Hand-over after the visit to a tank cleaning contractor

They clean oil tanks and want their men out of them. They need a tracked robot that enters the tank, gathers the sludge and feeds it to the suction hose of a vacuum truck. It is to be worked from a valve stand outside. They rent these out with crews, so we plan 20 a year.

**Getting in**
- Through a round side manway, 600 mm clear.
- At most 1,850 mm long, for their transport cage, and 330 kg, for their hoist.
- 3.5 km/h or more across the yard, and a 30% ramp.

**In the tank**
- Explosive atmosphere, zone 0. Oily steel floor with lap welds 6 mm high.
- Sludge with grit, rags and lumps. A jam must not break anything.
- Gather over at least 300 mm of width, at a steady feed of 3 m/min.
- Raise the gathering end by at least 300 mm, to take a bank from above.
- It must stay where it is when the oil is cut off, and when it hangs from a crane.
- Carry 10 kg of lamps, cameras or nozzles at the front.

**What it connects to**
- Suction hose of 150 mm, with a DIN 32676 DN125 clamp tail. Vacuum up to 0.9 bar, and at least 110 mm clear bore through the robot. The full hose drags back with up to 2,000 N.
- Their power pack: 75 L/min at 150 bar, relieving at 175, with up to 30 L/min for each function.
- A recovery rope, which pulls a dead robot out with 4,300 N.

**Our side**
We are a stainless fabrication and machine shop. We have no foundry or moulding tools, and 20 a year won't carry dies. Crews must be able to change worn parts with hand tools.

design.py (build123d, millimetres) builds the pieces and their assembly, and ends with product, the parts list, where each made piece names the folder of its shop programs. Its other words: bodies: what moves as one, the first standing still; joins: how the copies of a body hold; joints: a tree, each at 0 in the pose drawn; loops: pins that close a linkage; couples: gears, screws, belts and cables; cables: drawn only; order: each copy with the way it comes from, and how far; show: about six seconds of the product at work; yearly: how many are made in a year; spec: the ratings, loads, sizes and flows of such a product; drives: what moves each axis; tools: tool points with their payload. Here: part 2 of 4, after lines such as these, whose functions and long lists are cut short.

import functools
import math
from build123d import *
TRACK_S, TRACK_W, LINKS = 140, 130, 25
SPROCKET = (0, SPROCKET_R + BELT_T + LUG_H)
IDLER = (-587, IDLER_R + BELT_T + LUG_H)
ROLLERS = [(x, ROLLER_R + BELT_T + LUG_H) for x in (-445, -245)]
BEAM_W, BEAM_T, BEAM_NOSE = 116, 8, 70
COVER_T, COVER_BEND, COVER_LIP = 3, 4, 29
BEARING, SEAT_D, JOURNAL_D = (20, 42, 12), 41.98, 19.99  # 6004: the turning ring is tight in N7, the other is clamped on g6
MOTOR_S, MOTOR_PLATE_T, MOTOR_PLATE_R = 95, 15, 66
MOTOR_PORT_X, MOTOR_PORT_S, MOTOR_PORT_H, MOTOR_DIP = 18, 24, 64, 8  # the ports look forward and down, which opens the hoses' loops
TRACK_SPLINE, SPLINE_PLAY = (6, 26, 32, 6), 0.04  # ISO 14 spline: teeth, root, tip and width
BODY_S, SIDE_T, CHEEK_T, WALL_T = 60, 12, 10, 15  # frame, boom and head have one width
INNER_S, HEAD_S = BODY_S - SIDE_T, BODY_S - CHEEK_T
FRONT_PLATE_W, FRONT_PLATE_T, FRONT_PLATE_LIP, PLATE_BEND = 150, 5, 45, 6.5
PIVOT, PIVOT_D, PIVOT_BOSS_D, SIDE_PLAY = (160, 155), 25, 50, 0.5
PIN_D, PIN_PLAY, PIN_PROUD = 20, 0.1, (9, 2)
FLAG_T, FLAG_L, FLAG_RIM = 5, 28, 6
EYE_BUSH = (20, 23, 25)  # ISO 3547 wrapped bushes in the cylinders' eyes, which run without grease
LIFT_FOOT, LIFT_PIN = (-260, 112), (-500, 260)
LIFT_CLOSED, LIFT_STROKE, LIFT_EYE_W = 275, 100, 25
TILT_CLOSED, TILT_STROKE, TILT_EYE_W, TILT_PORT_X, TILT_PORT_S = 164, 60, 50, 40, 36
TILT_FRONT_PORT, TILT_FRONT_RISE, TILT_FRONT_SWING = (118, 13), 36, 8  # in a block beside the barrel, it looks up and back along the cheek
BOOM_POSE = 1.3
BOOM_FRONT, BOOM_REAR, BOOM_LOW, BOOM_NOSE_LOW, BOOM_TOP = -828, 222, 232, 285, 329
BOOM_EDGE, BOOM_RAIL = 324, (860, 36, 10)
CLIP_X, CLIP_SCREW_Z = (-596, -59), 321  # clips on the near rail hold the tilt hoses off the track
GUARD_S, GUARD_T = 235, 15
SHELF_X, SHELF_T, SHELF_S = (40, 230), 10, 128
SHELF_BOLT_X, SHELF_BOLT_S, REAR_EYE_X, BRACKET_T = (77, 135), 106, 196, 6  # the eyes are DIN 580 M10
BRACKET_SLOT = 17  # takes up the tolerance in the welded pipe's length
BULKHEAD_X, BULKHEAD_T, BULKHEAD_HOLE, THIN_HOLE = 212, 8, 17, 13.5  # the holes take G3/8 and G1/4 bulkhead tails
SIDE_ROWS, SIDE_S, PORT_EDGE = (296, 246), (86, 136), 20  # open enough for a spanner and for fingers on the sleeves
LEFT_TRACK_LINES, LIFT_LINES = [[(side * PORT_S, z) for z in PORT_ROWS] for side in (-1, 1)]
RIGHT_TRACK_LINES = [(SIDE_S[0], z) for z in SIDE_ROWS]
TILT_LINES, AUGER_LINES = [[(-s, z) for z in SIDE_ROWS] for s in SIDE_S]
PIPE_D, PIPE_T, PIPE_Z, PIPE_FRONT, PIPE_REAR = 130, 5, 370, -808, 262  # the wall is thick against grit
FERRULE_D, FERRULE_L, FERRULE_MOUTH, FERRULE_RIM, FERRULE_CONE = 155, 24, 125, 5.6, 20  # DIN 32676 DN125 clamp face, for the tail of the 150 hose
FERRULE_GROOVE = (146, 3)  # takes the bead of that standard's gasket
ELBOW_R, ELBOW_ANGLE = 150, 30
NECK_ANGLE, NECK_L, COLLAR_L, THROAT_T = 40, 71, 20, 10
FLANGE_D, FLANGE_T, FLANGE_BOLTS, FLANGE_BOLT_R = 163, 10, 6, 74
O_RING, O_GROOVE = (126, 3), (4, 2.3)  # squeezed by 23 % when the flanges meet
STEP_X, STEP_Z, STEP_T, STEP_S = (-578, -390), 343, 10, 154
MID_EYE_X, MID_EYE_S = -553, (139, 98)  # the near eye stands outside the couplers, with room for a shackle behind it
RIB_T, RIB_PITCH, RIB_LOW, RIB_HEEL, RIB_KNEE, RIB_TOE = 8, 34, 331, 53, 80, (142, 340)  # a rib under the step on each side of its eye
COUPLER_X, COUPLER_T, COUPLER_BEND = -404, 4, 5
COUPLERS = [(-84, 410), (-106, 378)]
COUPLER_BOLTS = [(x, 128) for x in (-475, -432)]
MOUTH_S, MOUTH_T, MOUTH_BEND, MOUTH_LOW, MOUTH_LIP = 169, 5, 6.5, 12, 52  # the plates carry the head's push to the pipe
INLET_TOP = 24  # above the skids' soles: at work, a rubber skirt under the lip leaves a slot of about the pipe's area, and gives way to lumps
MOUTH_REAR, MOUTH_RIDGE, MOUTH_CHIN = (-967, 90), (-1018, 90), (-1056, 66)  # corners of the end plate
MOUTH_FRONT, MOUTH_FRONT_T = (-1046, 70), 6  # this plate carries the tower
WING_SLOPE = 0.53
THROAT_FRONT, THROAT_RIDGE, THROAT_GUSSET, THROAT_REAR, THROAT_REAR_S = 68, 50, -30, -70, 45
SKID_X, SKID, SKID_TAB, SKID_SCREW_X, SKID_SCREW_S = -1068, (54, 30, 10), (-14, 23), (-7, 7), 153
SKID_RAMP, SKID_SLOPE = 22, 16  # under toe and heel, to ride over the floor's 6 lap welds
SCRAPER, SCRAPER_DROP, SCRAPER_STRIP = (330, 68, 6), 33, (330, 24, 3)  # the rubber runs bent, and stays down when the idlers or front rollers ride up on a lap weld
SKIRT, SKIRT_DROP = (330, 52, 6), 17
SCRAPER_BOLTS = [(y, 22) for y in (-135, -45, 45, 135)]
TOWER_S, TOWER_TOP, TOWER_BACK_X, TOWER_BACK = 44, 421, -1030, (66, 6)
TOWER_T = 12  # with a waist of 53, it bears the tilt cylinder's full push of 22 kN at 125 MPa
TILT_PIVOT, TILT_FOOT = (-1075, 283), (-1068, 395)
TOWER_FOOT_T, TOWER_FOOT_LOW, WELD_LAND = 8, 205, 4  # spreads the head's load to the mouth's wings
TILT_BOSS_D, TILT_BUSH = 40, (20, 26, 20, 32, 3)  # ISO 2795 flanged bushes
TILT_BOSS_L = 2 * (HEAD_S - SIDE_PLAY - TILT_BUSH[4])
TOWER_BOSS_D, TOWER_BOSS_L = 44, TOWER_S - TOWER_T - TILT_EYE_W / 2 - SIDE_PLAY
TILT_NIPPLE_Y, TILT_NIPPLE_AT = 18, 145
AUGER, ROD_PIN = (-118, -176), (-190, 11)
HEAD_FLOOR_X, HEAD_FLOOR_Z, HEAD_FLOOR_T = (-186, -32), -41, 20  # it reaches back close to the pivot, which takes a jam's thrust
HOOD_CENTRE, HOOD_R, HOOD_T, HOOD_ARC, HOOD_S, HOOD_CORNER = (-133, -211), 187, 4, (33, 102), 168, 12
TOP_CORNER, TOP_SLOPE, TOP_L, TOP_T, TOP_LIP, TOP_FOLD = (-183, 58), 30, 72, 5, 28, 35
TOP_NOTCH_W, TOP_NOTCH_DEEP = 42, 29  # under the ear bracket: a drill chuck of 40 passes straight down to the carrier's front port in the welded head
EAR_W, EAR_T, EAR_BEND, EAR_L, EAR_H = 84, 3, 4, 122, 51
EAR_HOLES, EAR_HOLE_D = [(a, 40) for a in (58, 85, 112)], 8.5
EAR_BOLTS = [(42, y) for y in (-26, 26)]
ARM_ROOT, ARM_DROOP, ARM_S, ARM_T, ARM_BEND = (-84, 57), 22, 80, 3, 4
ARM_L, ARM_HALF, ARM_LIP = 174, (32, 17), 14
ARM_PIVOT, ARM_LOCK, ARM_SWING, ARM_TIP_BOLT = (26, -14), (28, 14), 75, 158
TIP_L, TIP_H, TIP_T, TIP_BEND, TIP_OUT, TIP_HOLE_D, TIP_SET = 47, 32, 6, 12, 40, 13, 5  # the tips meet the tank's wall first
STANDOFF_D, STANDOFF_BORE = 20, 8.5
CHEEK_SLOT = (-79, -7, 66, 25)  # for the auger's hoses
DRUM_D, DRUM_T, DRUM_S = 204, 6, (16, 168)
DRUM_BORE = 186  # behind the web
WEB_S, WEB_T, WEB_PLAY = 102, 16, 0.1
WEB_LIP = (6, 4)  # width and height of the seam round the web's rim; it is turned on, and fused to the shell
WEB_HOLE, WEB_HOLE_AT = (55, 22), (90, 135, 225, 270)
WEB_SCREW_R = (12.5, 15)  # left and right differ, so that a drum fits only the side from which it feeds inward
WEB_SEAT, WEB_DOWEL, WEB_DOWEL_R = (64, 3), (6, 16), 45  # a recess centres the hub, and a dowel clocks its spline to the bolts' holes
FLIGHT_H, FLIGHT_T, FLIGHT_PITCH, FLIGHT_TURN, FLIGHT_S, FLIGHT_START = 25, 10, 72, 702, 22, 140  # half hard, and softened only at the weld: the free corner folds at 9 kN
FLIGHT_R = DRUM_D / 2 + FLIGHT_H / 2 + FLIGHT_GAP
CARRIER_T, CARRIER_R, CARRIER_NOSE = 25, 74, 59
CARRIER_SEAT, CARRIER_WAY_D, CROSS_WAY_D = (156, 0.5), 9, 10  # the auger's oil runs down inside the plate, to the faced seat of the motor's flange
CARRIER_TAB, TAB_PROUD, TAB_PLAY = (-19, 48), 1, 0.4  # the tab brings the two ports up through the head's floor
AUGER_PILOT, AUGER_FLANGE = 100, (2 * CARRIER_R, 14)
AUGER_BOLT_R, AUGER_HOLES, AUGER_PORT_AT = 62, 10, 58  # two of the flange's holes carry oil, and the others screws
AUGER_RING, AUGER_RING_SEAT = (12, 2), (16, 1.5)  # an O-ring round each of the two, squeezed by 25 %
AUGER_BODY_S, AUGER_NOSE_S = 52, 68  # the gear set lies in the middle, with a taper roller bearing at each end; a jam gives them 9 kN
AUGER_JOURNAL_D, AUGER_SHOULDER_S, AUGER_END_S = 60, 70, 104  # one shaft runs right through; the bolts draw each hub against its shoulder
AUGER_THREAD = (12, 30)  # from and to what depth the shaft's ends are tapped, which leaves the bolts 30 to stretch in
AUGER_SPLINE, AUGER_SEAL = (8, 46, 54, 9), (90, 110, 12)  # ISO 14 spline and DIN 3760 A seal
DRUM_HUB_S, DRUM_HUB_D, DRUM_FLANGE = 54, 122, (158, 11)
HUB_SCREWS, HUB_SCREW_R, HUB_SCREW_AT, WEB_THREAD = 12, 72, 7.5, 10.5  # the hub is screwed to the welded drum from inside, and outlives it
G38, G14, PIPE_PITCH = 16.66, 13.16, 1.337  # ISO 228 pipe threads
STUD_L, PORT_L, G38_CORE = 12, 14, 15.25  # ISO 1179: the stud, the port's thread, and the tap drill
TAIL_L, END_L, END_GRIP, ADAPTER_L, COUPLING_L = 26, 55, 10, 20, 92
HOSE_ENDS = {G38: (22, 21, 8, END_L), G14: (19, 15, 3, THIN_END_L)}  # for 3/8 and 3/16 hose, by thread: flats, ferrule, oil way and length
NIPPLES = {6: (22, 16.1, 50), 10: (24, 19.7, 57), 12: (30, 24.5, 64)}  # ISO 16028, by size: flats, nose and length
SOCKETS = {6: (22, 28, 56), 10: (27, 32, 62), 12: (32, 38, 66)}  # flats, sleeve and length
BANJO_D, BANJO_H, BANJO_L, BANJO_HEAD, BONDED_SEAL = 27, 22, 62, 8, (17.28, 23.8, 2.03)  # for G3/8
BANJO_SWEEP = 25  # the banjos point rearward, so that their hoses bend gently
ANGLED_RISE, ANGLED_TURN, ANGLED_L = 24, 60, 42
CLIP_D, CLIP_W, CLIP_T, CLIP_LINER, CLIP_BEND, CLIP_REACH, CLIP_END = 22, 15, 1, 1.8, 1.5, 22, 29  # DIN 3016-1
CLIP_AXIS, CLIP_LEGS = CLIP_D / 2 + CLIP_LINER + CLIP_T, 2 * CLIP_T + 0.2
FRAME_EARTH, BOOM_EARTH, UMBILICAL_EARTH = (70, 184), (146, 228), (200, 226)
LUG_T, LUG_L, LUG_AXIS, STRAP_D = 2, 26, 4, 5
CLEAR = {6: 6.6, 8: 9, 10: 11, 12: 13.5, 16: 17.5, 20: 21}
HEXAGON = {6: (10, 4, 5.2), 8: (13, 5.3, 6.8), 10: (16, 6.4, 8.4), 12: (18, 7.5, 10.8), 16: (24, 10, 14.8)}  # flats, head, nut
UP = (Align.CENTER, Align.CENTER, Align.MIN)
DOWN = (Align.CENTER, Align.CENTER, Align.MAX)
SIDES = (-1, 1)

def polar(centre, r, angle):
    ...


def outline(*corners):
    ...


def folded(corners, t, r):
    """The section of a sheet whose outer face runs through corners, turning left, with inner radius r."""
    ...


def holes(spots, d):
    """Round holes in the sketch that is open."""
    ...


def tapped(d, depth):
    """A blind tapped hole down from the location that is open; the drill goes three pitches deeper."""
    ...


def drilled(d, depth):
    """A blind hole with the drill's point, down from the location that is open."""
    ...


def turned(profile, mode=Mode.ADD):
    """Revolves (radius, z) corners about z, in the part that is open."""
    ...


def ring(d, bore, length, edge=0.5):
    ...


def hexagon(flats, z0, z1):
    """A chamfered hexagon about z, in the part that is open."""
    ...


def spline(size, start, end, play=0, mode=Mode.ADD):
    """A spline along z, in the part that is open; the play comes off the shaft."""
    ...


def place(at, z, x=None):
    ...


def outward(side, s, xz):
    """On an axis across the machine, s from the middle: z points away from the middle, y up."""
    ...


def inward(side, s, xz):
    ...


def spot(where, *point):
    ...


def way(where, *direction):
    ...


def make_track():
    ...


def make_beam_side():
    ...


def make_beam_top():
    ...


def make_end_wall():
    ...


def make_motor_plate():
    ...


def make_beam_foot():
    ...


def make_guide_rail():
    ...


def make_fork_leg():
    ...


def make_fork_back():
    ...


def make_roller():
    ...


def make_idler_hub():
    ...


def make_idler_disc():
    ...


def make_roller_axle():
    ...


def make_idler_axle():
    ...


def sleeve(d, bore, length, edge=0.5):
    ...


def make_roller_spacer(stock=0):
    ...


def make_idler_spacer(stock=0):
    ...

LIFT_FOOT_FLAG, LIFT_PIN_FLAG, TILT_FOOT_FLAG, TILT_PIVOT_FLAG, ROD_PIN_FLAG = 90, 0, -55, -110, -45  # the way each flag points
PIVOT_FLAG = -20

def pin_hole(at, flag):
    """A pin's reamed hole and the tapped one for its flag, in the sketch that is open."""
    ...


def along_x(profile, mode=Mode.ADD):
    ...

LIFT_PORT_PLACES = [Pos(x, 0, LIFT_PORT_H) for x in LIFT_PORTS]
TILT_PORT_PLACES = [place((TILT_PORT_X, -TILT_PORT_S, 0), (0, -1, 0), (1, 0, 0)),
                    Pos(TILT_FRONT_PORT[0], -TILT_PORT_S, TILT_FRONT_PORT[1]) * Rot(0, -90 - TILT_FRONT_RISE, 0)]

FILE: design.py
def make_hose_guard():
    half = [(-757, BODY_S), (-736, GUARD_S, 7), (-713, GUARD_S, 7), (-710, BODY_S)]
    with BuildPart() as guard:
        with BuildSketch():
            add(outline(*half, *[(x, -y, *r) for x, y, *r in half[::-1]]))
        extrude(amount=GUARD_T)
    return guard.part


SHELF_HOLES = [(x, SHELF_BOLT_S) for x in (*SHELF_BOLT_X, REAR_EYE_X)]


def shelf(span, root, s, t, spots=(), slots=()):
    with BuildPart() as plate:
        with BuildSketch():
            add(outline((span[0], root), (span[1], root), (span[1], s, 10), (span[0], s, 10)))
            for at, d in spots:
                holes([at], d)
            for at in slots:
                with Locations(at):
                    SlotOverall(BRACKET_SLOT, CLEAR[10], mode=Mode.SUBTRACT)
        extrude(amount=t)
    return plate.part


def pipe_side(z):
    """How far from the middle the pipe's wall is at that height."""
    return math.sqrt((PIPE_D / 2) ** 2 - (PIPE_Z - z) ** 2)


def make_boom_shelf():
    return shelf(SHELF_X, BODY_S, SHELF_S, SHELF_T, [(at, 10 if at[0] == REAR_EYE_X else CLEAR[10]) for at in SHELF_HOLES])


def make_pipe_bracket():
    return shelf(SHELF_X, pipe_side(BOOM_TOP + BRACKET_T), SHELF_S, BRACKET_T, slots=SHELF_HOLES)


def make_pipe_step():
    return shelf(STEP_X, pipe_side(STEP_Z + STEP_T), STEP_S, STEP_T, [*[((MID_EYE_X, s), 10) for s in MID_EYE_S], *[(at, CLEAR[8]) for at in COUPLER_BOLTS]])


def make_step_rib():
    with BuildPart() as rib:
        with BuildSketch():
            add(outline((RIB_HEEL, RIB_LOW), (RIB_KNEE, RIB_LOW), RIB_TOE, (RIB_TOE[0], STEP_Z), (RIB_HEEL, STEP_Z)))
            holes([(0, PIPE_Z)], PIPE_D + 0.1)
        extrude(amount=RIB_T / 2, both=True)
    return rib.part


def bulkhead(lines, thin=()):
    """A coupler plate that hangs under a shelf, against the boom's side."""
    top, low, side = BOOM_TOP - SHELF_T, SIDE_ROWS[1] - PORT_EDGE, math.copysign(1, lines[0][0])
    root, edge = side * BODY_S, side * (max(abs(y) for y, _ in lines) + PORT_EDGE)
    with BuildPart() as plate:
        with BuildSketch():
            add(outline((root, top), (edge, top, 6), (edge, low, PORT_EDGE), (root, low)))
            holes(lines, BULKHEAD_HOLE)
            if thin:
                holes(thin, THIN_HOLE)
        extrude(amount=BULKHEAD_T)
    return plate.part


def make_bulkhead():
    return bulkhead(AUGER_LINES, TILT_LINES)


def make_track_bulkhead():
    return bulkhead(RIGHT_TRACK_LINES)


def make_coupler_bracket():
    low, back = STEP_Z + STEP_T, COUPLER_X + COUPLER_T
    with BuildPart() as bracket:
        with BuildSketch(Plane.XZ.offset(69)):  # clear of the step's weld
            add(folded([(-500, low), (back, low), (back, 427)], COUPLER_T, COUPLER_BEND))
        extrude(amount=73)
        with BuildSketch(Plane.YZ.offset(COUPLER_X)):
            add(outline((-94, 428), (-143, 428), (-143, 376)))
            with Locations(*COUPLERS):
                Circle(BULKHEAD_HOLE / 2)
        extrude(amount=COUPLER_T, mode=Mode.SUBTRACT)
        with BuildSketch(Plane.XY.offset(low)):
            with Locations(*[(x, -s) for x, s in COUPLER_BOLTS]):
                Circle(CLEAR[8] / 2)
        extrude(amount=COUPLER_T, mode=Mode.SUBTRACT)
    return bracket.part


# ---------------------------------------------------------------- suction pipe
PIPE_BORE = PIPE_D - 2 * PIPE_T
ELBOW_END = polar((PIPE_FRONT, PIPE_Z - ELBOW_R), ELBOW_R, 90 + ELBOW_ANGLE)
NECK_WAY = polar((0, 0), 1, 180 + NECK_ANGLE)
NECK = Plane(origin=(ELBOW_END[0], 0, ELBOW_END[1]), x_dir=(NECK_WAY[1], 0, -NECK_WAY[0]), z_dir=(NECK_WAY[0], 0, NECK_WAY[1]))  # z runs down the neck, x up and forward
COLLAR_AT = NECK_L + 2 * FLANGE_T
THROAT = NECK.offset(COLLAR_AT + COLLAR_L + THROAT_T)
FLANGE_HOLES = [polar((0, 0), FLANGE_BOLT_R, 360 / FLANGE_BOLTS * (k + 0.5)) for k in range(FLANGE_BOLTS)]


def tube(d, wall, length):
    with BuildPart() as piece:
        with BuildSketch():
            Circle(d / 2)
            holes([(0, 0)], d - 2 * wall)
        extrude(amount=length)
    return piece.part


def make_pipe():
    return tube(PIPE_D, PIPE_T, PIPE_REAR - PIPE_FRONT)


def make_elbow():
    with BuildPart() as elbow:
        with BuildSketch(Plane.YZ):
            Circle(PIPE_D / 2)
            holes([(0, 0)], PIPE_BORE)
        revolve(axis=Axis((0, 0, -ELBOW_R), (0, -1, 0)), revolution_arc=ELBOW_ANGLE)
    return elbow.part


def make_neck():
    with BuildPart() as neck:
        with BuildSketch(Plane.XY.offset(NECK_L)):
            Circle(PIPE_D / 2)
            holes([(0, 0)], PIPE_BORE)
        extrude(amount=-2 * NECK_L)
        split(bisect_by=Plane.XY.rotated((0, NECK_ANGLE - ELBOW_ANGLE, 0)))  # mitred to the elbow
    return neck.part


def make_collar():
    return tube(PIPE_D, PIPE_T, COLLAR_L)


def make_hose_flange():
    r, bore, rim, back = PIPE_D / 2, PIPE_BORE / 2, FERRULE_D / 2, FERRULE_L - FERRULE_RIM
    neck = back - (rim - r) * math.tan(math.radians(FERRULE_CONE))
    with BuildPart() as flange:
        turned([(bore, 0), (r, 0), (r, neck), (rim, back), (rim, FERRULE_L - 0.5), (rim - 0.5, FERRULE_L), (FERRULE_MOUTH / 2, FERRULE_L), (bore, back)])
        with Locations((0, 0, FERRULE_L)):
            Torus(FERRULE_GROOVE[0] / 2, FERRULE_GROOVE[1] / 2, mode=Mode.SUBTRACT)
    return flange.part


def make_mouth_flange(d=6):
    with BuildPart() as flange:
        with BuildSketch():
            Circle(FLANGE_D / 2)
            holes([(0, 0)], PIPE_BORE)
            holes(FLANGE_HOLES, d)
        extrude(amount=FLANGE_T)
    return flange.part


def make_neck_flange():
    with BuildPart() as flange:
        add(make_mouth_flange(CLEAR[6]))
        with BuildSketch(Plane.XY.offset(FLANGE_T)):
            Circle((sum(O_RING) + O_GROOVE[0]) / 2)
            holes([(0, 0)], sum(O_RING) - O_GROOVE[0])
        extrude(amount=-O_GROOVE[1], mode=Mode.SUBTRACT)
    return flange.part


# ---------------------------------------------------------------- mouth
def throat_point(u, s=None):
    """On the throat, u up from its middle; on the far wing unless s is given."""
    p = THROAT.from_local_coords((u, 0, 0))
    return Vector(p.X, MOUTH_S - WING_SLOPE * (p.Z - MOUTH_RIDGE[1]) if s is None else s, p.Z)


def facet(a, b, c):
    """The plane through three points, facing out of the mouth."""
    normal = (b - a).cross(c - a).normalized()
    return Plane(origin=a, x_dir=b - a, z_dir=normal if normal.dot(a - Vector(-1000, 0, 150)) > 0 else -normal)


def mirrored(plane):
    """The same plane on the near side."""
    return Plane(*[(v.X, -v.Y, v.Z) for v in (plane.origin, plane.x_dir, plane.z_dir)])


def end_corner(xz, side=1):
    return Vector(xz[0], side * MOUTH_S, xz[1])


WING = facet(end_corner(MOUTH_RIDGE), end_corner(MOUTH_REAR), throat_point(THROAT_RIDGE))
WING_LIP = facet(end_corner(MOUTH_RIDGE), end_corner(MOUTH_CHIN), throat_point(THROAT_RIDGE))
GUSSET = facet(end_corner(MOUTH_REAR), throat_point(THROAT_GUSSET), throat_point(THROAT_REAR, THROAT_REAR_S))
MOUTH_FACE = facet(end_corner(MOUTH_FRONT, 0), end_corner(MOUTH_FRONT), throat_point(THROAT_FRONT, 0))
MOUTH_BACK = facet(end_corner(MOUTH_REAR, 0), end_corner(MOUTH_REAR), throat_point(THROAT_REAR, 0))
MOUTH_TOP = Plane(origin=THROAT.origin, x_dir=THROAT.x_dir, z_dir=-THROAT.z_dir)


def x_on(plane, z, out=0):
    """Where a plate that runs straight across the machine is, at height z."""
    return plane.origin.X + (out - plane.z_dir.Z * (z - plane.origin.Z)) / plane.z_dir.X


SCRAPER_AT = Plane(origin=(x_on(MOUTH_BACK, MOUTH_LOW), 0, MOUTH_LOW), x_dir=(0, 1, 0), z_dir=MOUTH_BACK.z_dir)
SKIRT_AT = Plane(origin=(x_on(MOUTH_FACE, INLET_TOP + SKIRT_DROP), 0, INLET_TOP + SKIRT_DROP), x_dir=(0, 1, 0), z_dir=-MOUTH_FACE.z_dir)


@functools.cache
def mouth_room():
    """The inside of the mouth. Each plate lies on one of its faces, and they meet at open corner welds."""
    with BuildPart() as room:
        with Locations((MOUTH_RIDGE[0], 0, MOUTH_LOW)):
            Box(400, MOUTH_S, 400, align=(Align.CENTER, Align.MIN, Align.MIN))
        for plane in (MOUTH_FACE, MOUTH_BACK, MOUTH_TOP, WING, WING_LIP, GUSSET):
            split(bisect_by=plane, keep=Keep.BOTTOM)
        mirror(about=Plane.XZ)
    return room.part


def room_face(plane, room=None):
    return max((room or mouth_room()).faces().filter_by(GeomType.PLANE), key=lambda f: f.normal_at().dot(plane.z_dir))


def mouth_plate(plane, spots=(), d=0, t=MOUTH_T):
    face = plane.to_local_coords(room_face(plane))
    with BuildPart() as plate:
        with BuildSketch():
            add(face)
            if spots:
                holes(spots, d)
        extrude(amount=t, dir=(0, 0, 1))
    return plate.part


def make_throat_plate():
    return mouth_plate(MOUTH_TOP, [(0, 0)], PIPE_BORE, THROAT_T)


def make_mouth_back():
    return mouth_plate(SCRAPER_AT, SCRAPER_BOLTS, CLEAR[6])


def make_mouth_gusset():
    return mouth_plate(GUSSET)


def front_above(z):
    """The mouth's front face from that height up, in its own plane."""
    lip = MOUTH_FACE.to_local_coords(Vector(x_on(MOUTH_FACE, z), 0, z)).Y
    return MOUTH_FACE.to_local_coords(room_face(MOUTH_FACE)).split(Plane(origin=(0, lip, 0), z_dir=(0, MOUTH_FACE.y_dir.Z, 0)))


def make_mouth_front():
    with BuildPart() as front:
        with BuildSketch():
            add(front_above(MOUTH_LIP))
            holes([tuple(MOUTH_FACE.to_local_coords(SKIRT_AT.from_local_coords(at)))[:2] for at in SCRAPER_BOLTS], CLEAR[6])
        extrude(amount=MOUTH_FRONT_T, dir=(0, 0, 1))
    return front.part


def make_right_wing():
    ridge = min(mouth_room().edges(), key=lambda e: e.distance_to((end_corner(MOUTH_RIDGE) + throat_point(THROAT_RIDGE)) / 2))
    room = mouth_room().fillet(MOUTH_BEND, [ridge])
    skin = Shell([room_face(WING, room), *room.faces().filter_by(GeomType.CYLINDER), room_face(WING_LIP, room)])
    with BuildPart() as wing:
        add(Solid.thicken(skin, MOUTH_T))
    return wing.part


def make_left_wing():
    return mirror(make_right_wing(), Plane.XZ)


def make_right_end_plate():
    s, low, knee = MOUTH_S + MOUTH_T, SKID[2], SKID[2] + MOUTH_T + MOUTH_BEND
    toe, heel = [SKID_X + x for x in SKID_TAB]
    with BuildPart() as plate:
        with BuildSketch(Plane.YZ.offset(toe)):  # a tab is folded in under it for the skid
            add(folded([(s - SKID[1], low), (s, low), (s, knee + 1)], MOUTH_T, MOUTH_BEND))
        extrude(amount=heel - toe)
        with BuildSketch(Plane.XZ.offset(-s)):
            add(outline((toe, knee + 1), (x_on(MOUTH_BACK, knee + 1), knee + 1), MOUTH_REAR, MOUTH_RIDGE, MOUTH_CHIN))
        extrude(amount=MOUTH_T)
        with BuildSketch(Plane.XY.offset(low)):
            with Locations(*[(SKID_X + x, SKID_SCREW_S) for x in SKID_SCREW_X]):
                Circle(CLEAR[6] / 2)
        extrude(amount=MOUTH_T, mode=Mode.SUBTRACT)
    return plate.part


def make_left_end_plate():
    return mirror(make_right_end_plate(), Plane.XZ)


SKID_HOLES = [(x, SKID_SCREW_S - (MOUTH_S + MOUTH_T - SKID[1] / 2)) for x in SKID_SCREW_X]


def make_skid():
    end, sole, rise = SKID[0] / 2, SKID[0] / 2 - SKID_RAMP, SKID_RAMP * math.tan(math.radians(SKID_SLOPE))
    with BuildPart() as skid:
        with BuildSketch(Plane.XZ):
            add(outline((-sole, 0), (sole, 0), (end, rise), (end, SKID[2]), (-end, SKID[2]), (-end, rise)))
        extrude(amount=SKID[1] / 2, both=True)
        with Locations(*[(x, y, SKID[2]) for x, y in SKID_HOLES]):
            Hole(3)
    return skid.part


def strip(size, middle):
    with BuildPart() as piece:
        with BuildSketch():
            with Locations((0, middle)):
                RectangleRounded(*size[:2], 3)
            holes(SCRAPER_BOLTS, CLEAR[6])
        extrude(amount=size[2])
    return piece.part


def make_scraper():
    return strip(SCRAPER, SCRAPER[1] / 2 - SCRAPER_DROP)


def make_skirt():
    return strip(SKIRT, SKIRT[1] / 2 - SKIRT_DROP)


def make_scraper_strip():
    return strip(SCRAPER_STRIP, SCRAPER_BOLTS[0][1])


# ---------------------------------------------------------------- tower
def make_tower_foot():
    with BuildPart() as foot:
        with BuildSketch():
            add(front_above(TOWER_FOOT_LOW))
            offset(amount=-WELD_LAND)
        extrude(amount=TOWER_FOOT_T, dir=(0, 0, 1))
    return foot.part


def make_tower_plate():
    foot = [(x_on(MOUTH_FACE, z, MOUTH_FRONT_T + TOWER_FOOT_T), z) for z in (228, 322)]
    with BuildPart() as plate:
        with BuildSketch():
            add(outline(*foot, (TOWER_BACK_X + 2, 345), (TOWER_BACK_X + 2, TOWER_TOP - 4, 3), (-1096, TOWER_TOP + 2, 26), (-1091, 378, 20), (-1076, 350, 40),
                        (-1106, 290, 40), (-1098, 256, 20)))
            holes([TILT_PIVOT], TILT_BOSS_D + 0.3)
            pin_hole(TILT_FOOT, TILT_FOOT_FLAG)
        extrude(amount=TOWER_T)
    return plate.part


def make_tower_back():
    with BuildPart() as back:
        with BuildSketch():
            Rectangle(2 * (TOWER_S - TOWER_T), TOWER_BACK[0])
        extrude(amount=TOWER_BACK[1])
    return back.part


def make_tower_boss():
    return sleeve(TOWER_BOSS_D, PIN_D, TOWER_BOSS_L)


def make_tilt_boss():
    with BuildPart() as boss:
        turned(ring(TILT_BOSS_D, TILT_BUSH[1], TILT_BOSS_L))
        with Locations(place((TILT_BOSS_D / 2, 0, TILT_BOSS_L / 2 - TILT_NIPPLE_Y), (1, 0, 0))):
            Hole(3, TILT_BOSS_D / 2)
    return boss.part


# ---------------------------------------------------------------- head
def arm_point(a, b):
    """In side view, a forward along the arm and b up across it."""
    return polar(polar(ARM_ROOT, a, 180 + ARM_DROOP), b, 90 + ARM_DROOP)


ARM_BOLTS = [arm_point(*ARM_PIVOT), arm_point(*ARM_LOCK)]
TOP_REAR, TOP_FRONT = polar(TOP_CORNER, TOP_L, TOP_SLOPE), polar(TOP_CORNER, TOP_LIP, 180 + TOP_SLOPE + TOP_FOLD)
TOP = Plane(origin=(TOP_CORNER[0], 0, TOP_CORNER[1])).rotated((0, -TOP_SLOPE, 0))


def make_cheek():
    heel = polar(HOOD_CENTRE, HOOD_R, HOOD_ARC[0] + 2)
    with BuildPart() as cheek:
        with BuildSketch():
            add(outline(heel, (26, -40), (26, 26, 24), (-72, 32, 20), (-111, 90, 8), TOP_REAR, (*TOP_CORNER, 10), (-218, 6, 26), (HEAD_FLOOR_X[0] - 6, HEAD_FLOOR_Z),
                        (HOOD_CENTRE[0], HEAD_FLOOR_Z), (HOOD_CENTRE[0], heel[1])))
            with BuildSketch(mode=Mode.SUBTRACT):  # at its rear, the lower edge follows the hood
                with Locations(HOOD_CENTRE):
                    Circle(HOOD_R)
                split(bisect_by=Plane.XZ.offset(-HEAD_FLOOR_Z))
            with Locations(CHEEK_SLOT[:2]):
                SlotOverall(*CHEEK_SLOT[2:], mode=Mode.SUBTRACT)
            pin_hole((0, 0), TILT_PIVOT_FLAG)
            pin_hole(ROD_PIN, ROD_PIN_FLAG)
            holes(ARM_BOLTS, 8)
        extrude(amount=CHEEK_T)
    return cheek.part


def make_head_top():
    with BuildPart() as top:
        with BuildSketch(Plane.XZ):
            add(folded([TOP_REAR, TOP_CORNER, TOP_FRONT], TOP_T, PLATE_BEND))
        extrude(amount=HEAD_S, both=True)
        with BuildSketch(TOP):
            with Locations(*EAR_BOLTS):
                Circle(CLEAR[8] / 2)
            with Locations((TOP_L, 0)):
                SlotOverall(2 * TOP_NOTCH_DEEP, TOP_NOTCH_W)
        extrude(amount=-TOP_T, mode=Mode.SUBTRACT)
    return top.part


def make_head_floor():
    with BuildPart() as floor:
        with BuildSketch():
            with Locations((sum(HEAD_FLOOR_X) / 2, 0)):
                Rectangle(HEAD_FLOOR_X[1] - HEAD_FLOOR_X[0], 2 * HEAD_S)
            with Locations((AUGER[0] + sum(CARRIER_TAB) / 2, 0)):
                Rectangle(CARRIER_TAB[1] - CARRIER_TAB[0] + 2 * TAB_PLAY, CARRIER_T + 2 * TAB_PLAY, mode=Mode.SUBTRACT)
        extrude(amount=HEAD_FLOOR_T)
    return floor.part


AUGER_CIRCLE = [polar((0, 0), AUGER_BOLT_R, AUGER_PORT_AT + 360 / AUGER_HOLES * k) for k in range(AUGER_HOLES)]
AUGER_PORTS, AUGER_BOLTS = AUGER_CIRCLE[:2], AUGER_CIRCLE[2:]
CARRIER_TOP = HEAD_FLOOR_Z - AUGER[1]
TAB_TOP = CARRIER_TOP + HEAD_FLOOR_T + TAB_PROUD
AUGER_SEAT_S = CARRIER_T / 2 - CARRIER_SEAT[1]
CARRIER_PORTS = [place((x, TAB_TOP, 0), (0, 1, 0), (1, 0, 0)) for x, _ in AUGER_PORTS]
PORT_DRILL_L, CROSS_WAY_L = PORT_L + 3 * PIPE_PITCH, AUGER_SEAT_S + CROSS_WAY_D / 2 + 1


def carrier_outline(stock=0):
    """stock is left on the tab's end, for the ports' face."""
    r = CARRIER_R
    with BuildSketch() as plate:
        Circle(r)
        add(outline((-r, 0), (r, 0), (r, CARRIER_TOP), (CARRIER_TAB[1], CARRIER_TOP), (CARRIER_TAB[1], TAB_TOP + stock),
                    (CARRIER_TAB[0], TAB_TOP + stock), (CARRIER_TAB[0], CARRIER_TOP), (-CARRIER_NOSE, CARRIER_TOP), (-r, r, 60)))
    return plate.sketch


def make_carrier():
    """The motor's flange lies on its +z side."""
    with BuildPart() as carrier:
        with BuildSketch():
            add(carrier_outline())
            holes([(0, 0)], AUGER_PILOT)
            holes(AUGER_BOLTS, 10)
        extrude(amount=CARRIER_T / 2, both=True)
        with Locations((0, 0, CARRIER_T / 2)):
            Hole(CARRIER_SEAT[0] / 2, CARRIER_SEAT[1])
        for port, (x, y) in zip(CARRIER_PORTS, AUGER_PORTS):
            with Locations(port):
                Hole(G38 / 2, PORT_L)
                drilled(G38_CORE, PORT_DRILL_L)
                drilled(CARRIER_WAY_D, TAB_TOP - y)
            with Locations((x, y, AUGER_SEAT_S)):
                drilled(CROSS_WAY_D, CROSS_WAY_L)
    return carrier.part


def make_hood():
    angles = [a - sum(HOOD_ARC) / 2 for a in (HOOD_ARC[0], sum(HOOD_ARC) / 2, HOOD_ARC[1])]
    inner, outer = [[polar((0, 0), r, a) for a in angles] for r in (HOOD_R, HOOD_R + HOOD_T)]
    with BuildPart() as hood:
        with BuildSketch():
            with BuildLine():
                ThreePointArc(*inner)
                Line(inner[2], outer[2])
                ThreePointArc(*outer)
                Line(outer[0], inner[0])
            make_face()
        extrude(amount=HOOD_S - BODY_S)
        fillet(hood.edges().filter_by(GeomType.LINE).group_by(Axis.Z)[-1], HOOD_CORNER)
    return hood.part


def make_ear_bracket():
    w, knee = EAR_W / 2, EAR_T + EAR_BEND
    with BuildPart() as ears:
        with BuildSketch(Plane.YZ):
            add(folded([(-w, EAR_H), (-w, 0), (w, 0), (w, EAR_H)], EAR_T, EAR_BEND))
        extrude(amount=EAR_L)
        with BuildSketch(Plane.XZ):
            add(outline((0, -1), (EAR_L, -1), (EAR_L, EAR_H, 10), (32, EAR_H, 45), (0, knee + 1)))
            holes(EAR_HOLES, EAR_HOLE_D)
        extrude(amount=EAR_W, both=True, mode=Mode.INTERSECT)
        with BuildSketch():
            with Locations(*EAR_BOLTS):
                Circle(CLEAR[8] / 2)
        extrude(amount=EAR_T, mode=Mode.SUBTRACT)
    return ears.part

def make_right_arm():
    """A tapered channel: x runs forward along it, y up, and its lips stand out along z."""
    reach = math.dist(ARM_PIVOT, ARM_LOCK)
    start = math.degrees(math.atan2(ARM_LOCK[1] - ARM_PIVOT[1], ARM_LOCK[0] - ARM_PIVOT[0]))
    root, tip = Vector(0, ARM_HALF[0]), Vector(ARM_L, ARM_HALF[1])
    edge, knee = Plane(origin=root, x_dir=Vector(0, 0, 1).cross(tip - root), z_dir=tip - root), ARM_T + ARM_BEND
    length = (tip - root).length
    with BuildPart() as arm:
        with BuildSketch(edge):
            add(folded([(-1, 0), (knee, 0), (knee, knee + ARM_LIP)], ARM_T, ARM_BEND))
        extrude(amount=length)
        with BuildSketch(Plane(origin=root, x_dir=edge.z_dir, z_dir=-edge.x_dir)):  # rounded corners on the lip
            add(outline((0, -1), (length, -1), (length, knee + ARM_LIP, 9), (0, knee + ARM_LIP, 9)))
        extrude(amount=2 * knee, both=True, mode=Mode.INTERSECT)
        mirror(about=Plane.XZ)
        with BuildSketch():
            inset = [tuple(p - edge.x_dir)[:2] for p in (root, tip)]
            add(outline(*inset, *[(x, -y) for x, y in inset[::-1]]))
            holes([ARM_PIVOT, (ARM_TIP_BOLT, 0)], CLEAR[8])
            SlotArc(Edge.make_three_point_arc(*[polar(ARM_PIVOT, reach, start - ARM_SWING * k / 2) for k in range(3)]), CLEAR[8], mode=Mode.SUBTRACT)
        extrude(amount=ARM_T)
    return arm.part


def make_left_arm():
    return mirror(make_right_arm(), Plane.XZ)


def make_arm_tip():
    """An angle for a lamp or nozzle; its bolt is at the origin."""
    with BuildPart() as tip:
        with BuildSketch(Plane.XZ):
            add(folded([(-14, 0), (TIP_L, 0), (TIP_L, TIP_OUT)], TIP_T, TIP_BEND))
        extrude(amount=TIP_H / 2, both=True)
        fillet(tip.edges().filter_by(Axis.X).group_by(Axis.Z)[-1] + tip.edges().filter_by(Axis.Z).group_by(Axis.X)[0], 7)
        with Locations((0, 0, TIP_T)):
            Hole(CLEAR[8] / 2, TIP_T)
        with Locations((TIP_L / 2, 0, TIP_T)):
            Hole(CLEAR[6] / 2, TIP_T)
        with Locations(place((TIP_L, 0, TIP_OUT - 14), (1, 0, 0))):
            Hole(TIP_HOLE_D / 2, TIP_T)
    return tip.part


def make_standoff():
    return sleeve(STANDOFF_D, STANDOFF_BORE, ARM_S - BODY_S)


# ---------------------------------------------------------------- auger
def make_drum_shell():
    r, seat, length = DRUM_D / 2, WEB_S - DRUM_S[0], DRUM_S[1] - DRUM_S[0]
    with BuildPart() as shell:  # the web stops on the shoulder
        turned([(DRUM_BORE / 2, 0), (r, 0), (r, length), (r - DRUM_T + 1, length), (r - DRUM_T, length - 1), (r - DRUM_T, seat), (DRUM_BORE / 2, seat)])
    return shell.part


WEB_SCREWS = [[(a * r, 0) for a in SIDES] for r in WEB_SCREW_R]
WEB_WINDOWS = [polar((0, 0), WEB_HOLE[0], a) for a in WEB_HOLE_AT]
HUB_HOLES = [polar((0, 0), HUB_SCREW_R, HUB_SCREW_AT + 360 / HUB_SCREWS * k) for k in range(HUB_SCREWS)]
WEB_D, DOWEL_DEEP, DOWEL_HOLE = DRUM_D - 2 * (DRUM_T + WEB_PLAY), WEB_DOWEL[1] / 2 + 1, WEB_DOWEL[0] + 0.3


def drum_web(screws):
    """The hub is screwed to its underside."""
    r, seat, deep, top = WEB_D / 2, WEB_SEAT[0] / 2, WEB_SEAT[1], WEB_T + WEB_LIP[1]
    with BuildPart() as web:
        turned([(0, deep), (seat, deep), (seat, 0.5), (seat + 0.5, 0), (r - 0.5, 0), (r, 0.5), (r, top), (r - 1, top), (r - WEB_LIP[0], WEB_T), (0, WEB_T)])
        with BuildSketch():
            for spots, d in ((screws, CLEAR[8]), (WEB_WINDOWS, WEB_HOLE[1])):
                with Locations(*spots):
                    Circle(d / 2)
        extrude(amount=WEB_T, mode=Mode.SUBTRACT)
        with Locations(*[Pos(*at) * Rot(180, 0, 0) for at in HUB_HOLES]):
            tapped(6, WEB_THREAD)
        with Locations(Pos(WEB_DOWEL_R, 0) * Rot(180, 0, 0)):
            drilled(DOWEL_HOLE, DOWEL_DEEP)
    return web.part


def make_drum_web():
    return drum_web(WEB_SCREWS[0])


def make_right_drum_web():
    return drum_web(WEB_SCREWS[1])


def flight(lefthand):
    """Flat bar, wound on edge."""
    with BuildPart() as coil:
        with BuildLine() as path:
            Helix(FLIGHT_PITCH, FLIGHT_PITCH * FLIGHT_TURN / 360, FLIGHT_R, lefthand=lefthand)
        with BuildSketch(Plane.XZ):
            with Locations((FLIGHT_R, 0)):
                Rectangle(FLIGHT_H, FLIGHT_T)
        sweep(path=path.line, is_frenet=True)
    return coil.part


def make_left_flight():
    return flight(lefthand=False)


def make_right_flight():
    return flight(lefthand=True)


HUB_FACE, SPIGOT_PLAY = WEB_S - DRUM_HUB_S, (0.06, 0.2)
DRUM_HUB_L = HUB_FACE + WEB_SEAT[1] - SPIGOT_PLAY[1]


def make_drum_hub():
    r, flange, back, spigot = DRUM_HUB_D / 2, DRUM_FLANGE[0] / 2, HUB_FACE - DRUM_FLANGE[1], (WEB_SEAT[0] - SPIGOT_PLAY[0]) / 2
    bore, seal, seat, floor = AUGER_SPLINE[1] / 2, AUGER_SEAL[1] / 2, AUGER_SEAL[2] + 1, AUGER_SHOULDER_S - DRUM_HUB_S
    with BuildPart() as hub:
        turned([(seal + 1, 0), (r - 1, 0), (r, 1), (r, back), (flange - 1, back), (flange, back + 1), (flange, HUB_FACE - 1), (flange - 1, HUB_FACE),
                (spigot, HUB_FACE), (spigot, DRUM_HUB_L - 0.5), (spigot - 0.5, DRUM_HUB_L), (bore, DRUM_HUB_L),
                (bore, floor + 1), (bore + 1, floor), (seal - 6, floor), (seal - 6, seat), (seal, seat), (seal, 1)])
        spline(AUGER_SPLINE, 0, DRUM_HUB_L, mode=Mode.SUBTRACT)
        with Locations(*[(x, y, HUB_FACE) for x, y in HUB_HOLES]):
            Hole(CLEAR[6] / 2, DRUM_FLANGE[1])
        with Locations((WEB_DOWEL_R, 0, HUB_FACE)):
            Hole(WEB_DOWEL[0] / 2, DOWEL_DEEP + 1)
    return hub.part


def make_auger_motor():
    """Gerotor motor with a shaft right through; its flange lies on the +z side of the carrier, and takes the oil from it."""
    nose = AUGER_SEAL[0] / 2
    half = [(AUGER_PILOT / 2 - 0.02, AUGER_BODY_S - 2), (nose, AUGER_BODY_S), (nose, AUGER_NOSE_S - 1), (nose - 1, AUGER_NOSE_S), (0, AUGER_NOSE_S)]
    with BuildPart() as case:
        turned([(r, -z) for r, z in half[::-1]] + half)
        with BuildSketch(Plane.XY.offset(AUGER_SEAT_S)):
            Circle(AUGER_FLANGE[0] / 2)
            holes(AUGER_BOLTS, CLEAR[10])
        extrude(amount=AUGER_FLANGE[1])
        with Locations(*[Pos(x, y, AUGER_SEAT_S) * Rot(180, 0, 0) for x, y in AUGER_PORTS]):
            for d, depth in (AUGER_RING_SEAT, (CROSS_WAY_D, AUGER_FLANGE[1] - 4)):
                Cylinder(d / 2, depth, align=DOWN, mode=Mode.SUBTRACT)
        Cylinder(AUGER_JOURNAL_D / 2 + 0.05, 2 * AUGER_NOSE_S, mode=Mode.SUBTRACT)
    return case.part


def make_auger_shaft():
    """The left end is at +z."""
    r, end = AUGER_SPLINE[2] / 2, AUGER_END_S
    half = [(r, end - 1), (r - 1, end), (0, end)]
    with BuildPart() as shaft:
        spline(AUGER_SPLINE, -end, end, SPLINE_PLAY)
        turned([(a, -z) for a, z in half[::-1]] + half, Mode.INTERSECT)
        Cylinder(AUGER_JOURNAL_D / 2, 2 * AUGER_SHOULDER_S)
        with Locations(*[Rot(turn, 0, 0) * Pos(x, y, end) for turn, screws in zip((0, 180), WEB_SCREWS) for x, y in screws]):
            tapped(8, AUGER_THREAD[1])
            Hole(CLEAR[8] / 2, AUGER_THREAD[0])
    return shaft.part


# ---------------------------------------------------------------- standard parts
def shank(d, length):
    return [(0, -length), (d / 2 - 0.6, -length), (d / 2, 0.6 - length), (d / 2, 0)]


def make_bolt(d, length):
    with BuildPart() as bolt:
        turned([*shank(d, length), (0, 0)])
        hexagon(HEXAGON[d][0], 0, HEXAGON[d][1])
    return bolt.part


def socket(flats, top, depth):
    add(Solid.extrude(outline(*[polar((0, 0), flats / math.sqrt(3), 60 * k) for k in range(6)]).moved(Location((0, 0, top))), (0, 0, -depth)), mode=Mode.SUBTRACT)


def make_cap_screw(d, length):
    r = HEXAGON[d][0] / 2
    with BuildPart() as screw:
        turned([*shank(d, length), (r, 0), (r, 0.9 * d), (r - 0.1 * d, d), (0, d)])
        socket(0.8 * d, d, 0.55 * d)
    return screw.part


def make_countersunk_screw(d, length):
    with BuildPart() as screw:
        turned([*shank(d, length)[:3], (d / 2, -0.62 * d), (1.12 * d, 0), (0, 0)])
        socket(0.6 * d, 0, 0.44 * d)
    return screw.part


def make_nut(d, flats=None, height=None):
    with BuildPart() as nut:
        hexagon(flats or HEXAGON[d][0], 0, height or HEXAGON[d][2])
        Cylinder(d / 2, 60, mode=Mode.SUBTRACT)
    return nut.part


def make_washer(bore, d, t):
    return tube(d, (d - bore) / 2, t)


def make_nyloc(d):
    flats, _, high = HEXAGON[d]
    with BuildPart() as nut:
        hexagon(flats, 0, high)
        turned([(0, high), (0.47 * flats, high), (0.4 * flats, high + 0.3 * d), (0, high + 0.3 * d)])
        Cylinder(d / 2, 60, mode=Mode.SUBTRACT)
    return nut.part


def make_o_ring(bore, cord):
    with BuildPart() as seal:
        Torus((bore + cord) / 2, cord / 2)
    return seal.part


def make_dowel(d, length):
    with BuildPart() as dowel:
        turned([(0, 0), (d / 2 - 0.3, 0), (d / 2, 1), (d / 2, length - 1), (d / 2 - 0.3, length), (0, length)])
    return dowel.part


def make_eye_bush():
    with BuildPart() as bush:
        turned(ring(EYE_BUSH[1], EYE_BUSH[0], EYE_BUSH[2], 0.4))
    return bush.part


def make_bearing_ring(inner):
    return sleeve(27, BEARING[0], BEARING[2]) if inner else sleeve(BEARING[1], 27.6, BEARING[2])


def make_lip_seal(d, outer, w):
    r, h = d / 2, (outer - d) / 2
    case = [(0.93, 0), (1, 0.1), (1, 0.9), (0.93, 1), (0.76, 1), (0.72, 0.95), (0.72, 0.28)]
    lip = [(0.3, 0.28), (0.25, 0.42), (0.4, 0.62), (0.36, 0.88), (0.23, 0.95), (0, 0.72), (0.205, 0.28), (0.22, 0)]
    with BuildPart() as seal:
        turned([(r + a * h, b * w) for a, b in case] + [(r + a * w, b * w) for a, b in lip])
    return seal.part


def make_bush(bore, d, length, flange, t):
    """Its flange stands on z = 0."""
    b, r, f, end, e = bore / 2, d / 2, flange / 2, t - length, 0.6
    with BuildPart() as bush:
        turned([(b + e, end), (r - e, end), (r, end + e), (r, 0), (f, 0), (f, t - e), (f - e, t), (b + e, t), (b, t - e), (b, end + e)])
    return bush.part


def make_clip_band():
    """The hoses run along y; the screw is toward +x."""
    r, knee, upper = CLIP_AXIS - CLIP_T / 2, CLIP_BEND + CLIP_T / 2, CLIP_LEGS - CLIP_T / 2
    fall = math.degrees(math.asin((CLIP_AXIS - upper - knee) / (r + knee)))
    foot = polar((0, CLIP_AXIS), r + knee, -fall)
    with BuildPart() as band:
        with BuildLine(Plane.XZ) as path:
            Line((CLIP_END, CLIP_T / 2), (0, CLIP_T / 2))
            CenterArc((0, CLIP_AXIS), r, -90, -270 - fall)
            CenterArc(foot, knee, 180 - fall, 90 + fall)
            Line((foot[0], upper), (CLIP_END, upper))
        with BuildSketch(Plane(origin=(CLIP_END, 0, CLIP_T / 2), x_dir=(0, 1, 0), z_dir=(-1, 0, 0))):
            Rectangle(CLIP_W, CLIP_T)
        sweep(path=path.line)
        with Locations((CLIP_REACH, 0)):
            Cylinder(3.2, 10, mode=Mode.SUBTRACT)
        fillet(band.edges().filter_by(Axis.Z).group_by(Axis.X)[-1], 0.4 * CLIP_W)
    return band.part


def make_clip_liner():
    with BuildPart() as liner:
        with BuildSketch(Plane.YZ) as channel:  # it grips the band's edges
            with Locations((0, CLIP_T + CLIP_LINER)):
                Rectangle(CLIP_W + 2.4, CLIP_T + CLIP_LINER + 0.8, align=(Align.CENTER, Align.MAX))
            with Locations((0, CLIP_T / 2)):
                Rectangle(CLIP_W + 0.1, CLIP_T + 0.1, mode=Mode.SUBTRACT)
            with Locations((0, -0.5)):
                Rectangle(CLIP_W - 4, 1.2, mode=Mode.SUBTRACT)
        extrude(amount=0.4 * CLIP_D)
        revolve(channel.sketch, axis=Axis((0, 0, CLIP_AXIS), (0, 1, 0)), revolution_arc=299)
        split(bisect_by=Plane.XY)
    return liner.part


def make_eye_bolt():
    with BuildPart() as eye:
        turned([*shank(10, 17), (12.5, 0), (12.5, 3.6), (2.8, 8), (0, 8)])
        with Locations(Location((0, 0, 22.5), (90, 0, 0))):
            Torus(17.5, 5)
    return eye.part


def make_grease_nipple():
    with BuildPart() as nipple:
        turned([*shank(6, 5.5), (3, 3), (2.45, 4.4), (2.45, 5.8), (3.25, 6.8), (3.25, 7.9), (1.6, 10.5), (0, 10.5)])
        hexagon(7, 0, 3)
    return nipple.part


def make_earth_lug():
    with BuildPart() as lug:
        with BuildSketch():
            with Locations((4, 0)):
                SlotOverall(21, 12)
            holes([(0, 0)], 6.4)
        extrude(amount=LUG_T)
        with Locations(place((11, 0, LUG_AXIS), (1, 0, 0))):
            Cylinder(3.8, LUG_L - 11, align=UP)
    return lug.part


def ferrule(d, z0, z1):
    """The crimped sleeve of a hose end."""
    r, third = d / 2, (z1 - z0) / 3
    rings = [p for z in (z0 + third, z0 + 2 * third) for p in ((r, z - 1.5), (r - 0.6, z), (r, z + 1.5))]
    return [(r - 1, z0), (r, z0 + 1), *rings, (r, z1 - 1), (r - 1, z1), (0, z1)]


def oil_way(length, thread=G38):
    Cylinder(HOSE_ENDS[thread][2] / 2, length, mode=Mode.SUBTRACT)


def make_bulkhead_coupler(size, tail=G38):
    """Flat-face nipple, ISO 16028, with a tail through the panel."""
    flats, nose, end = NIPPLES[size]
    body, r = flats / 2 - 1, nose / 2
    with BuildPart() as coupler:
        turned([*shank(tail, TAIL_L), (body, 0), (body, end - 27), (r, end - 25), (r, end - 19), (r - 1.4, end - 17), (r, end - 15), (r, end - 1), (r - 1, end), (0, end)])
        hexagon(flats, 0, 14)
        with Locations((0, 0, -TAIL_L)):
            oil_way(100, tail)
    return coupler.part


def make_bulkhead_socket(size, tail=G38):
    """Flat-face socket, ISO 16028, with a tail through the panel."""
    flats, sleeve_d, end = SOCKETS[size]
    body, r, nose = flats / 2 - 1, sleeve_d / 2, NIPPLES[size][1] / 2
    grip = [p for z in (end - 22, end - 16, end - 10) for p in ((r, z - 1), (r - 0.6, z), (r, z + 1))]
    with BuildPart() as coupler:
        turned([*shank(tail, TAIL_L), (body, 0), (body, end - 30), (r - 1, end - 30), (r, end - 29), *grip, (r, end - 3), (r - 2, end - 3), (r - 2, end),
                (nose, end), (nose, end - 2), (0, end - 2)])
        hexagon(flats, 0, 14)
        with Locations((0, 0, -TAIL_L)):
            oil_way(100, tail)
    return coupler.part


def make_quick_coupling():
    """Both halves, coupled, with a G3/8 tail at each end."""
    end = COUPLING_L + END_GRIP + 2
    with BuildPart() as coupling:
        turned([*shank(G38, TAIL_L), (11, 0), (11, 30), (13, 31), (13, 38), (14.5, 39), (14.5, 58), (13, 59), (13, 62), (12, 63), (12, COUPLING_L),
                (G38 / 2, COUPLING_L), (G38 / 2, end), (0, end)])
        hexagon(24, 0, 14)
        hexagon(25, COUPLING_L - 14, COUPLING_L)
        oil_way(300)
    return coupling.part


def make_swivel_end(thread=G38):
    flats, sleeve_d, _, length = HOSE_ENDS[thread]
    nut, neck = END_GRIP + 7, sleeve_d / 2 - 3
    with BuildPart() as end:
        turned([(0, nut), (neck, nut), (neck, nut + 6), *ferrule(sleeve_d, nut + 6, length)])
        hexagon(flats, 0, nut)
        Cylinder(thread / 2, END_GRIP, align=UP, mode=Mode.SUBTRACT)
        oil_way(200, thread)
    return end.part


def make_port_adapter(thread=G38):
    """A stud for the port, and a coned one for the hose's swivel nut."""
    with BuildPart() as adapter:
        turned([*shank(thread, STUD_L), (thread / 2, ADAPTER_L), (0, ADAPTER_L)])
        hexagon(HOSE_ENDS[thread][0], 0, 8)
        oil_way(200, thread)
    return adapter.part


BANJO_STACK = BANJO_H + 2 * BONDED_SEAL[2]


def make_banjo_end():
    """Its hose leaves along x."""
    with BuildPart() as end:
        turned(ring(BANJO_D, 1, BANJO_H, 1))
        with Locations((0, 0, BANJO_H / 2)):
            along_x([(z, r) for r, z in [(0, 0), (7, 0), (7, BANJO_L - 32), *ferrule(HOSE_ENDS[G38][1], BANJO_L - 32, BANJO_L)]])
            Cylinder(G38 / 2 + 0.1, BANJO_H, mode=Mode.SUBTRACT)
            with Locations(Rot(0, 90, 0)):
                Cylinder(HOSE_ENDS[G38][2] / 2, BANJO_L, align=UP, mode=Mode.SUBTRACT)
    return end.part


def make_banjo_bolt():
    with BuildPart() as bolt:
        turned([*shank(G38, BANJO_STACK + STUD_L), (BONDED_SEAL[1] / 2, 0), (BONDED_SEAL[1] / 2, 1), (0, 1)])
        hexagon(HOSE_ENDS[G38][0], 1, BANJO_HEAD)
        with Locations((0, 0, -BANJO_STACK / 2)):
            Cylinder(HOSE_ENDS[G38][2] / 2, BANJO_STACK + STUD_L, align=DOWN, mode=Mode.SUBTRACT)
            Cylinder(3, 2 * G38, rotation=(0, 90, 0), mode=Mode.SUBTRACT)
    return bolt.part


ANGLED_TAIL = Pos(0, 0, ANGLED_RISE + 6) * Rot(0, ANGLED_TURN - 90, 0)


def make_angled_end():
    with BuildPart() as end:
        turned([*shank(G14, STUD_L), (5, 0), (5, ANGLED_RISE + 6), (0, ANGLED_RISE + 6)])
        hexagon(HOSE_ENDS[G14][0], 0, 8)
        hexagon(17, 11, ANGLED_RISE - 2)
        with Locations(ANGLED_TAIL):
            Sphere(5.5)
            along_x([(z, r) for r, z in [(0, 0), (4.8, 0), (4.8, 12), *ferrule(HOSE_ENDS[G14][1], 12, ANGLED_L)]])
    return end.part


# ---------------------------------------------------------------- where things stand
FRAME = Rot(0, 0, 90)  # it heads for -y
REAR, RIGHT, Z = way(FRAME, 1, 0, 0), way(FRAME, 0, 1, 0), Vector(0, 0, 1)
BOOM = FRAME * Pos(PIVOT[0], 0, PIVOT[1]) * Rot(0, BOOM_POSE, 0) * Pos(-PIVOT[0], 0, -PIVOT[1])


def middle(xz, where=FRAME):
    return spot(where, xz[0], 0, xz[1])


def ram(foot, pin_at):
    """A cylinder's place, and its length from pin to pin."""
    reach = pin_at - foot
    return place(foot, reach.cross(RIGHT), reach), reach.length


def flag_at(where, s, at, angle):
    return where * outward(-1, s, at) * Rot(0, 0, angle)


HEAD = Pos(middle(TILT_PIVOT, BOOM)) * FRAME
DRUMS = HEAD * Pos(AUGER[0], 0, AUGER[1])
UNITS = [FRAME * Pos(0, side * TRACK_S, 0) for side in SIDES]
MOTORS = [FRAME * outward(side, MOTOR_S, SPROCKET) * Rot(0, 0, -(90 + MOTOR_DIP) * side) for side in SIDES]  # ports forward
WHEELS = [(unit, at) for unit in UNITS for at in (IDLER, *ROLLERS)]
UNIT_SIDES = [(unit, end) for unit in UNITS for end in SIDES]
ROLLER_ENDS = [(unit, end, at) for unit in UNITS for at in ROLLERS for end in SIDES]
ROLLER_SEATS = [unit * outward(end, BEAM_W / 2 + (COVER_T if end == side else 0), at) for side, unit in zip(SIDES, UNITS) for at in ROLLERS for end in SIDES]
LIFT_RAM, LIFT_LENGTH = ram(middle(LIFT_FOOT), middle(LIFT_PIN, BOOM))
LIFT_RAM = LIFT_RAM * Rot(180, 0, 0)  # ports up
TILT_RAM, TILT_LENGTH = ram(middle(TILT_FOOT, BOOM), middle(ROD_PIN, HEAD))
FLAGS = [flag_at(FRAME, BODY_S, LIFT_FOOT, LIFT_FOOT_FLAG), flag_at(BOOM, BODY_S, LIFT_PIN, LIFT_PIN_FLAG), flag_at(HEAD, BODY_S, (0, 0), TILT_PIVOT_FLAG),
         flag_at(HEAD, BODY_S, ROD_PIN, ROD_PIN_FLAG), flag_at(BOOM, TOWER_S, TILT_FOOT, TILT_FOOT_FLAG)]
ARMS = [HEAD * place((ARM_ROOT[0], side * ARM_S, ARM_ROOT[1]), (0, side, 0), (-math.cos(math.radians(ARM_DROOP)), 0, -math.sin(math.radians(ARM_DROOP))))
        for side in SIDES]
TIPS = [arm * Pos(ARM_TIP_BOLT, 0, -TIP_T) * Rot(0, 0, side * TIP_SET) for side, arm in zip(SIDES, ARMS)]
SKIDS = [BOOM * Pos(SKID_X, side * (MOUTH_S + MOUTH_T - SKID[1] / 2), 0) * Rot(0, 0, 90 - 90 * side) for side in SIDES]
NECK_AT, SCRAPER_PLACE, SKIRT_PLACE = BOOM * NECK.location, BOOM * SCRAPER_AT.location, BOOM * SKIRT_AT.location
RUBBERS = [SCRAPER_PLACE * Pos(0, 0, MOUTH_T), SKIRT_PLACE]  # scraper and skirt, each held by the same strip
PIVOT_FLAG_AT = BOOM * outward(1, BODY_S, PIVOT) * Rot(0, 0, 180 - PIVOT_FLAG)
TILT_BOSS_AT = BOOM * outward(-1, -TILT_BOSS_L / 2, TILT_PIVOT) * Rot(0, 0, TILT_NIPPLE_AT)
LIFT_ROD, TILT_ROD = LIFT_RAM * Pos(LIFT_LENGTH - LIFT_CLOSED, 0, 0), TILT_RAM * Pos(TILT_LENGTH - TILT_CLOSED, 0, 0)
EYE_BUSHES = [where * inward(side, width / 2, (x, 0)) for where, x, width, sides in (
    (LIFT_RAM, 0, LIFT_EYE_W, (1,)), (LIFT_ROD, LIFT_CLOSED, LIFT_EYE_W, (1,)),
    (TILT_RAM, 0, TILT_EYE_W, SIDES), (TILT_ROD, TILT_CLOSED, 2 * (HEAD_S - SIDE_PLAY), SIDES)) for side in sides]
SHELF_SEATS = [BOOM * Pos(x, side * SHELF_BOLT_S, BOOM_TOP + BRACKET_T) for side in SIDES for x in SHELF_BOLT_X]
LEFT_GUSSET = mirrored(GUSSET).location * Pos(0, 0, MOUTH_T) * Rot(180, 0, 0)  # the same plate, turned over

# Each pair of lines is a nipple over a socket, so none can be reversed; tracks, cylinders and auger have sizes of their own.
PANEL, THIN_PANEL = [[BOOM * place((BULKHEAD_X + BULKHEAD_T, y, z), (1, 0, 0), (0, 0, 1)) for y, z in lines]
                     for lines in (LEFT_TRACK_LINES + RIGHT_TRACK_LINES + AUGER_LINES, LIFT_LINES + TILT_LINES)]
MID_PANEL = [BOOM * place((COUPLER_X, y, z), (-1, 0, 0), (0, 0, 1)) for y, z in COUPLERS]
BEHIND, TOOTH_DOWN = Rot(180, 0, 0), Rot(0, 0, 90)
ADAPTERS = [where * place((up * MOTOR_PORT_X, MOTOR_PORT_H, MOTOR_PORT_S - MOTOR_S), (0, 1, 0), (1, 0, 0)) for where, side in zip(MOTORS, SIDES) for up in (-side, side)]
SWIVELS = [*[p * BEHIND * Pos(0, 0, TAIL_L - END_GRIP) for p in PANEL + MID_PANEL], *[p * Pos(0, 0, COUPLING_L + 2) for p in MID_PANEL],
           *[p * Pos(0, 0, ADAPTER_L - END_GRIP) for p in ADAPTERS]]
LIFT_ADAPTERS = [LIFT_RAM * port for port in LIFT_PORT_PLACES[::-1]]
THIN_ENDS = [*[p * BEHIND * Pos(0, 0, TAIL_L - END_GRIP) for p in THIN_PANEL], *[p * Pos(0, 0, ADAPTER_L - END_GRIP) for p in LIFT_ADAPTERS]]
CARRIER_AT = DRUMS * Rot(90, 0, 0)
BANJOS = [CARRIER_AT * port * Rot(0, 0, BANJO_SWEEP - 90) * Pos(0, 0, BONDED_SEAL[2]) for port in CARRIER_PORTS]
EARTHS = [*[where * outward(-1, BODY_S, at) * Rot(0, 0, angle) for where, at, angle in ((FRAME, FRAME_EARTH, 85), (BOOM, BOOM_EARTH, 110))],
          *[where * outward(1, s, at) * Rot(0, 0, 180 - angle) for where, s, at, angle in (  # on the far side, where the flags' holes are free
              (BOOM, TOWER_S, polar(TILT_FOOT, FLAG_L, TILT_FOOT_FLAG), -90), (HEAD, BODY_S, polar((0, 0), FLAG_L, TILT_PIVOT_FLAG), 5))]]
EARTH_POINT = BOOM * outward(-1, BODY_S, UMBILICAL_EARTH)  # for the umbilical's earth wire
CLIPS = [BOOM * place((x, -BODY_S - BOOM_RAIL[2], CLIP_SCREW_Z - CLIP_REACH), (0, -1, 0), (0, 0, 1)) for x in CLIP_X]
ANGLED = [TILT_RAM * place((TILT_PORT_X, -TILT_PORT_S, 0), (0, -1, 0), (-0.6, 0, 1)), TILT_RAM * TILT_PORT_PLACES[1] * Rot(0, 0, -TILT_FRONT_SWING)]

if __name__ == "__main__":
    track, beam_side, beam_top, end_wall = make_track(), make_beam_side(), make_beam_top(), make_end_wall()
    motor_plate, foot, rail = make_motor_plate(), make_beam_foot(), make_guide_rail()
    fork_leg, fork_back, idler_hub, idler_disc, roller = make_fork_leg(), make_fork_back(), make_idler_hub(), make_idler_disc(), make_roller()
    idler_axle, roller_axle, idler_spacer, roller_spacer = make_idler_axle(), make_roller_axle(), make_idler_spacer(), make_roller_spacer()
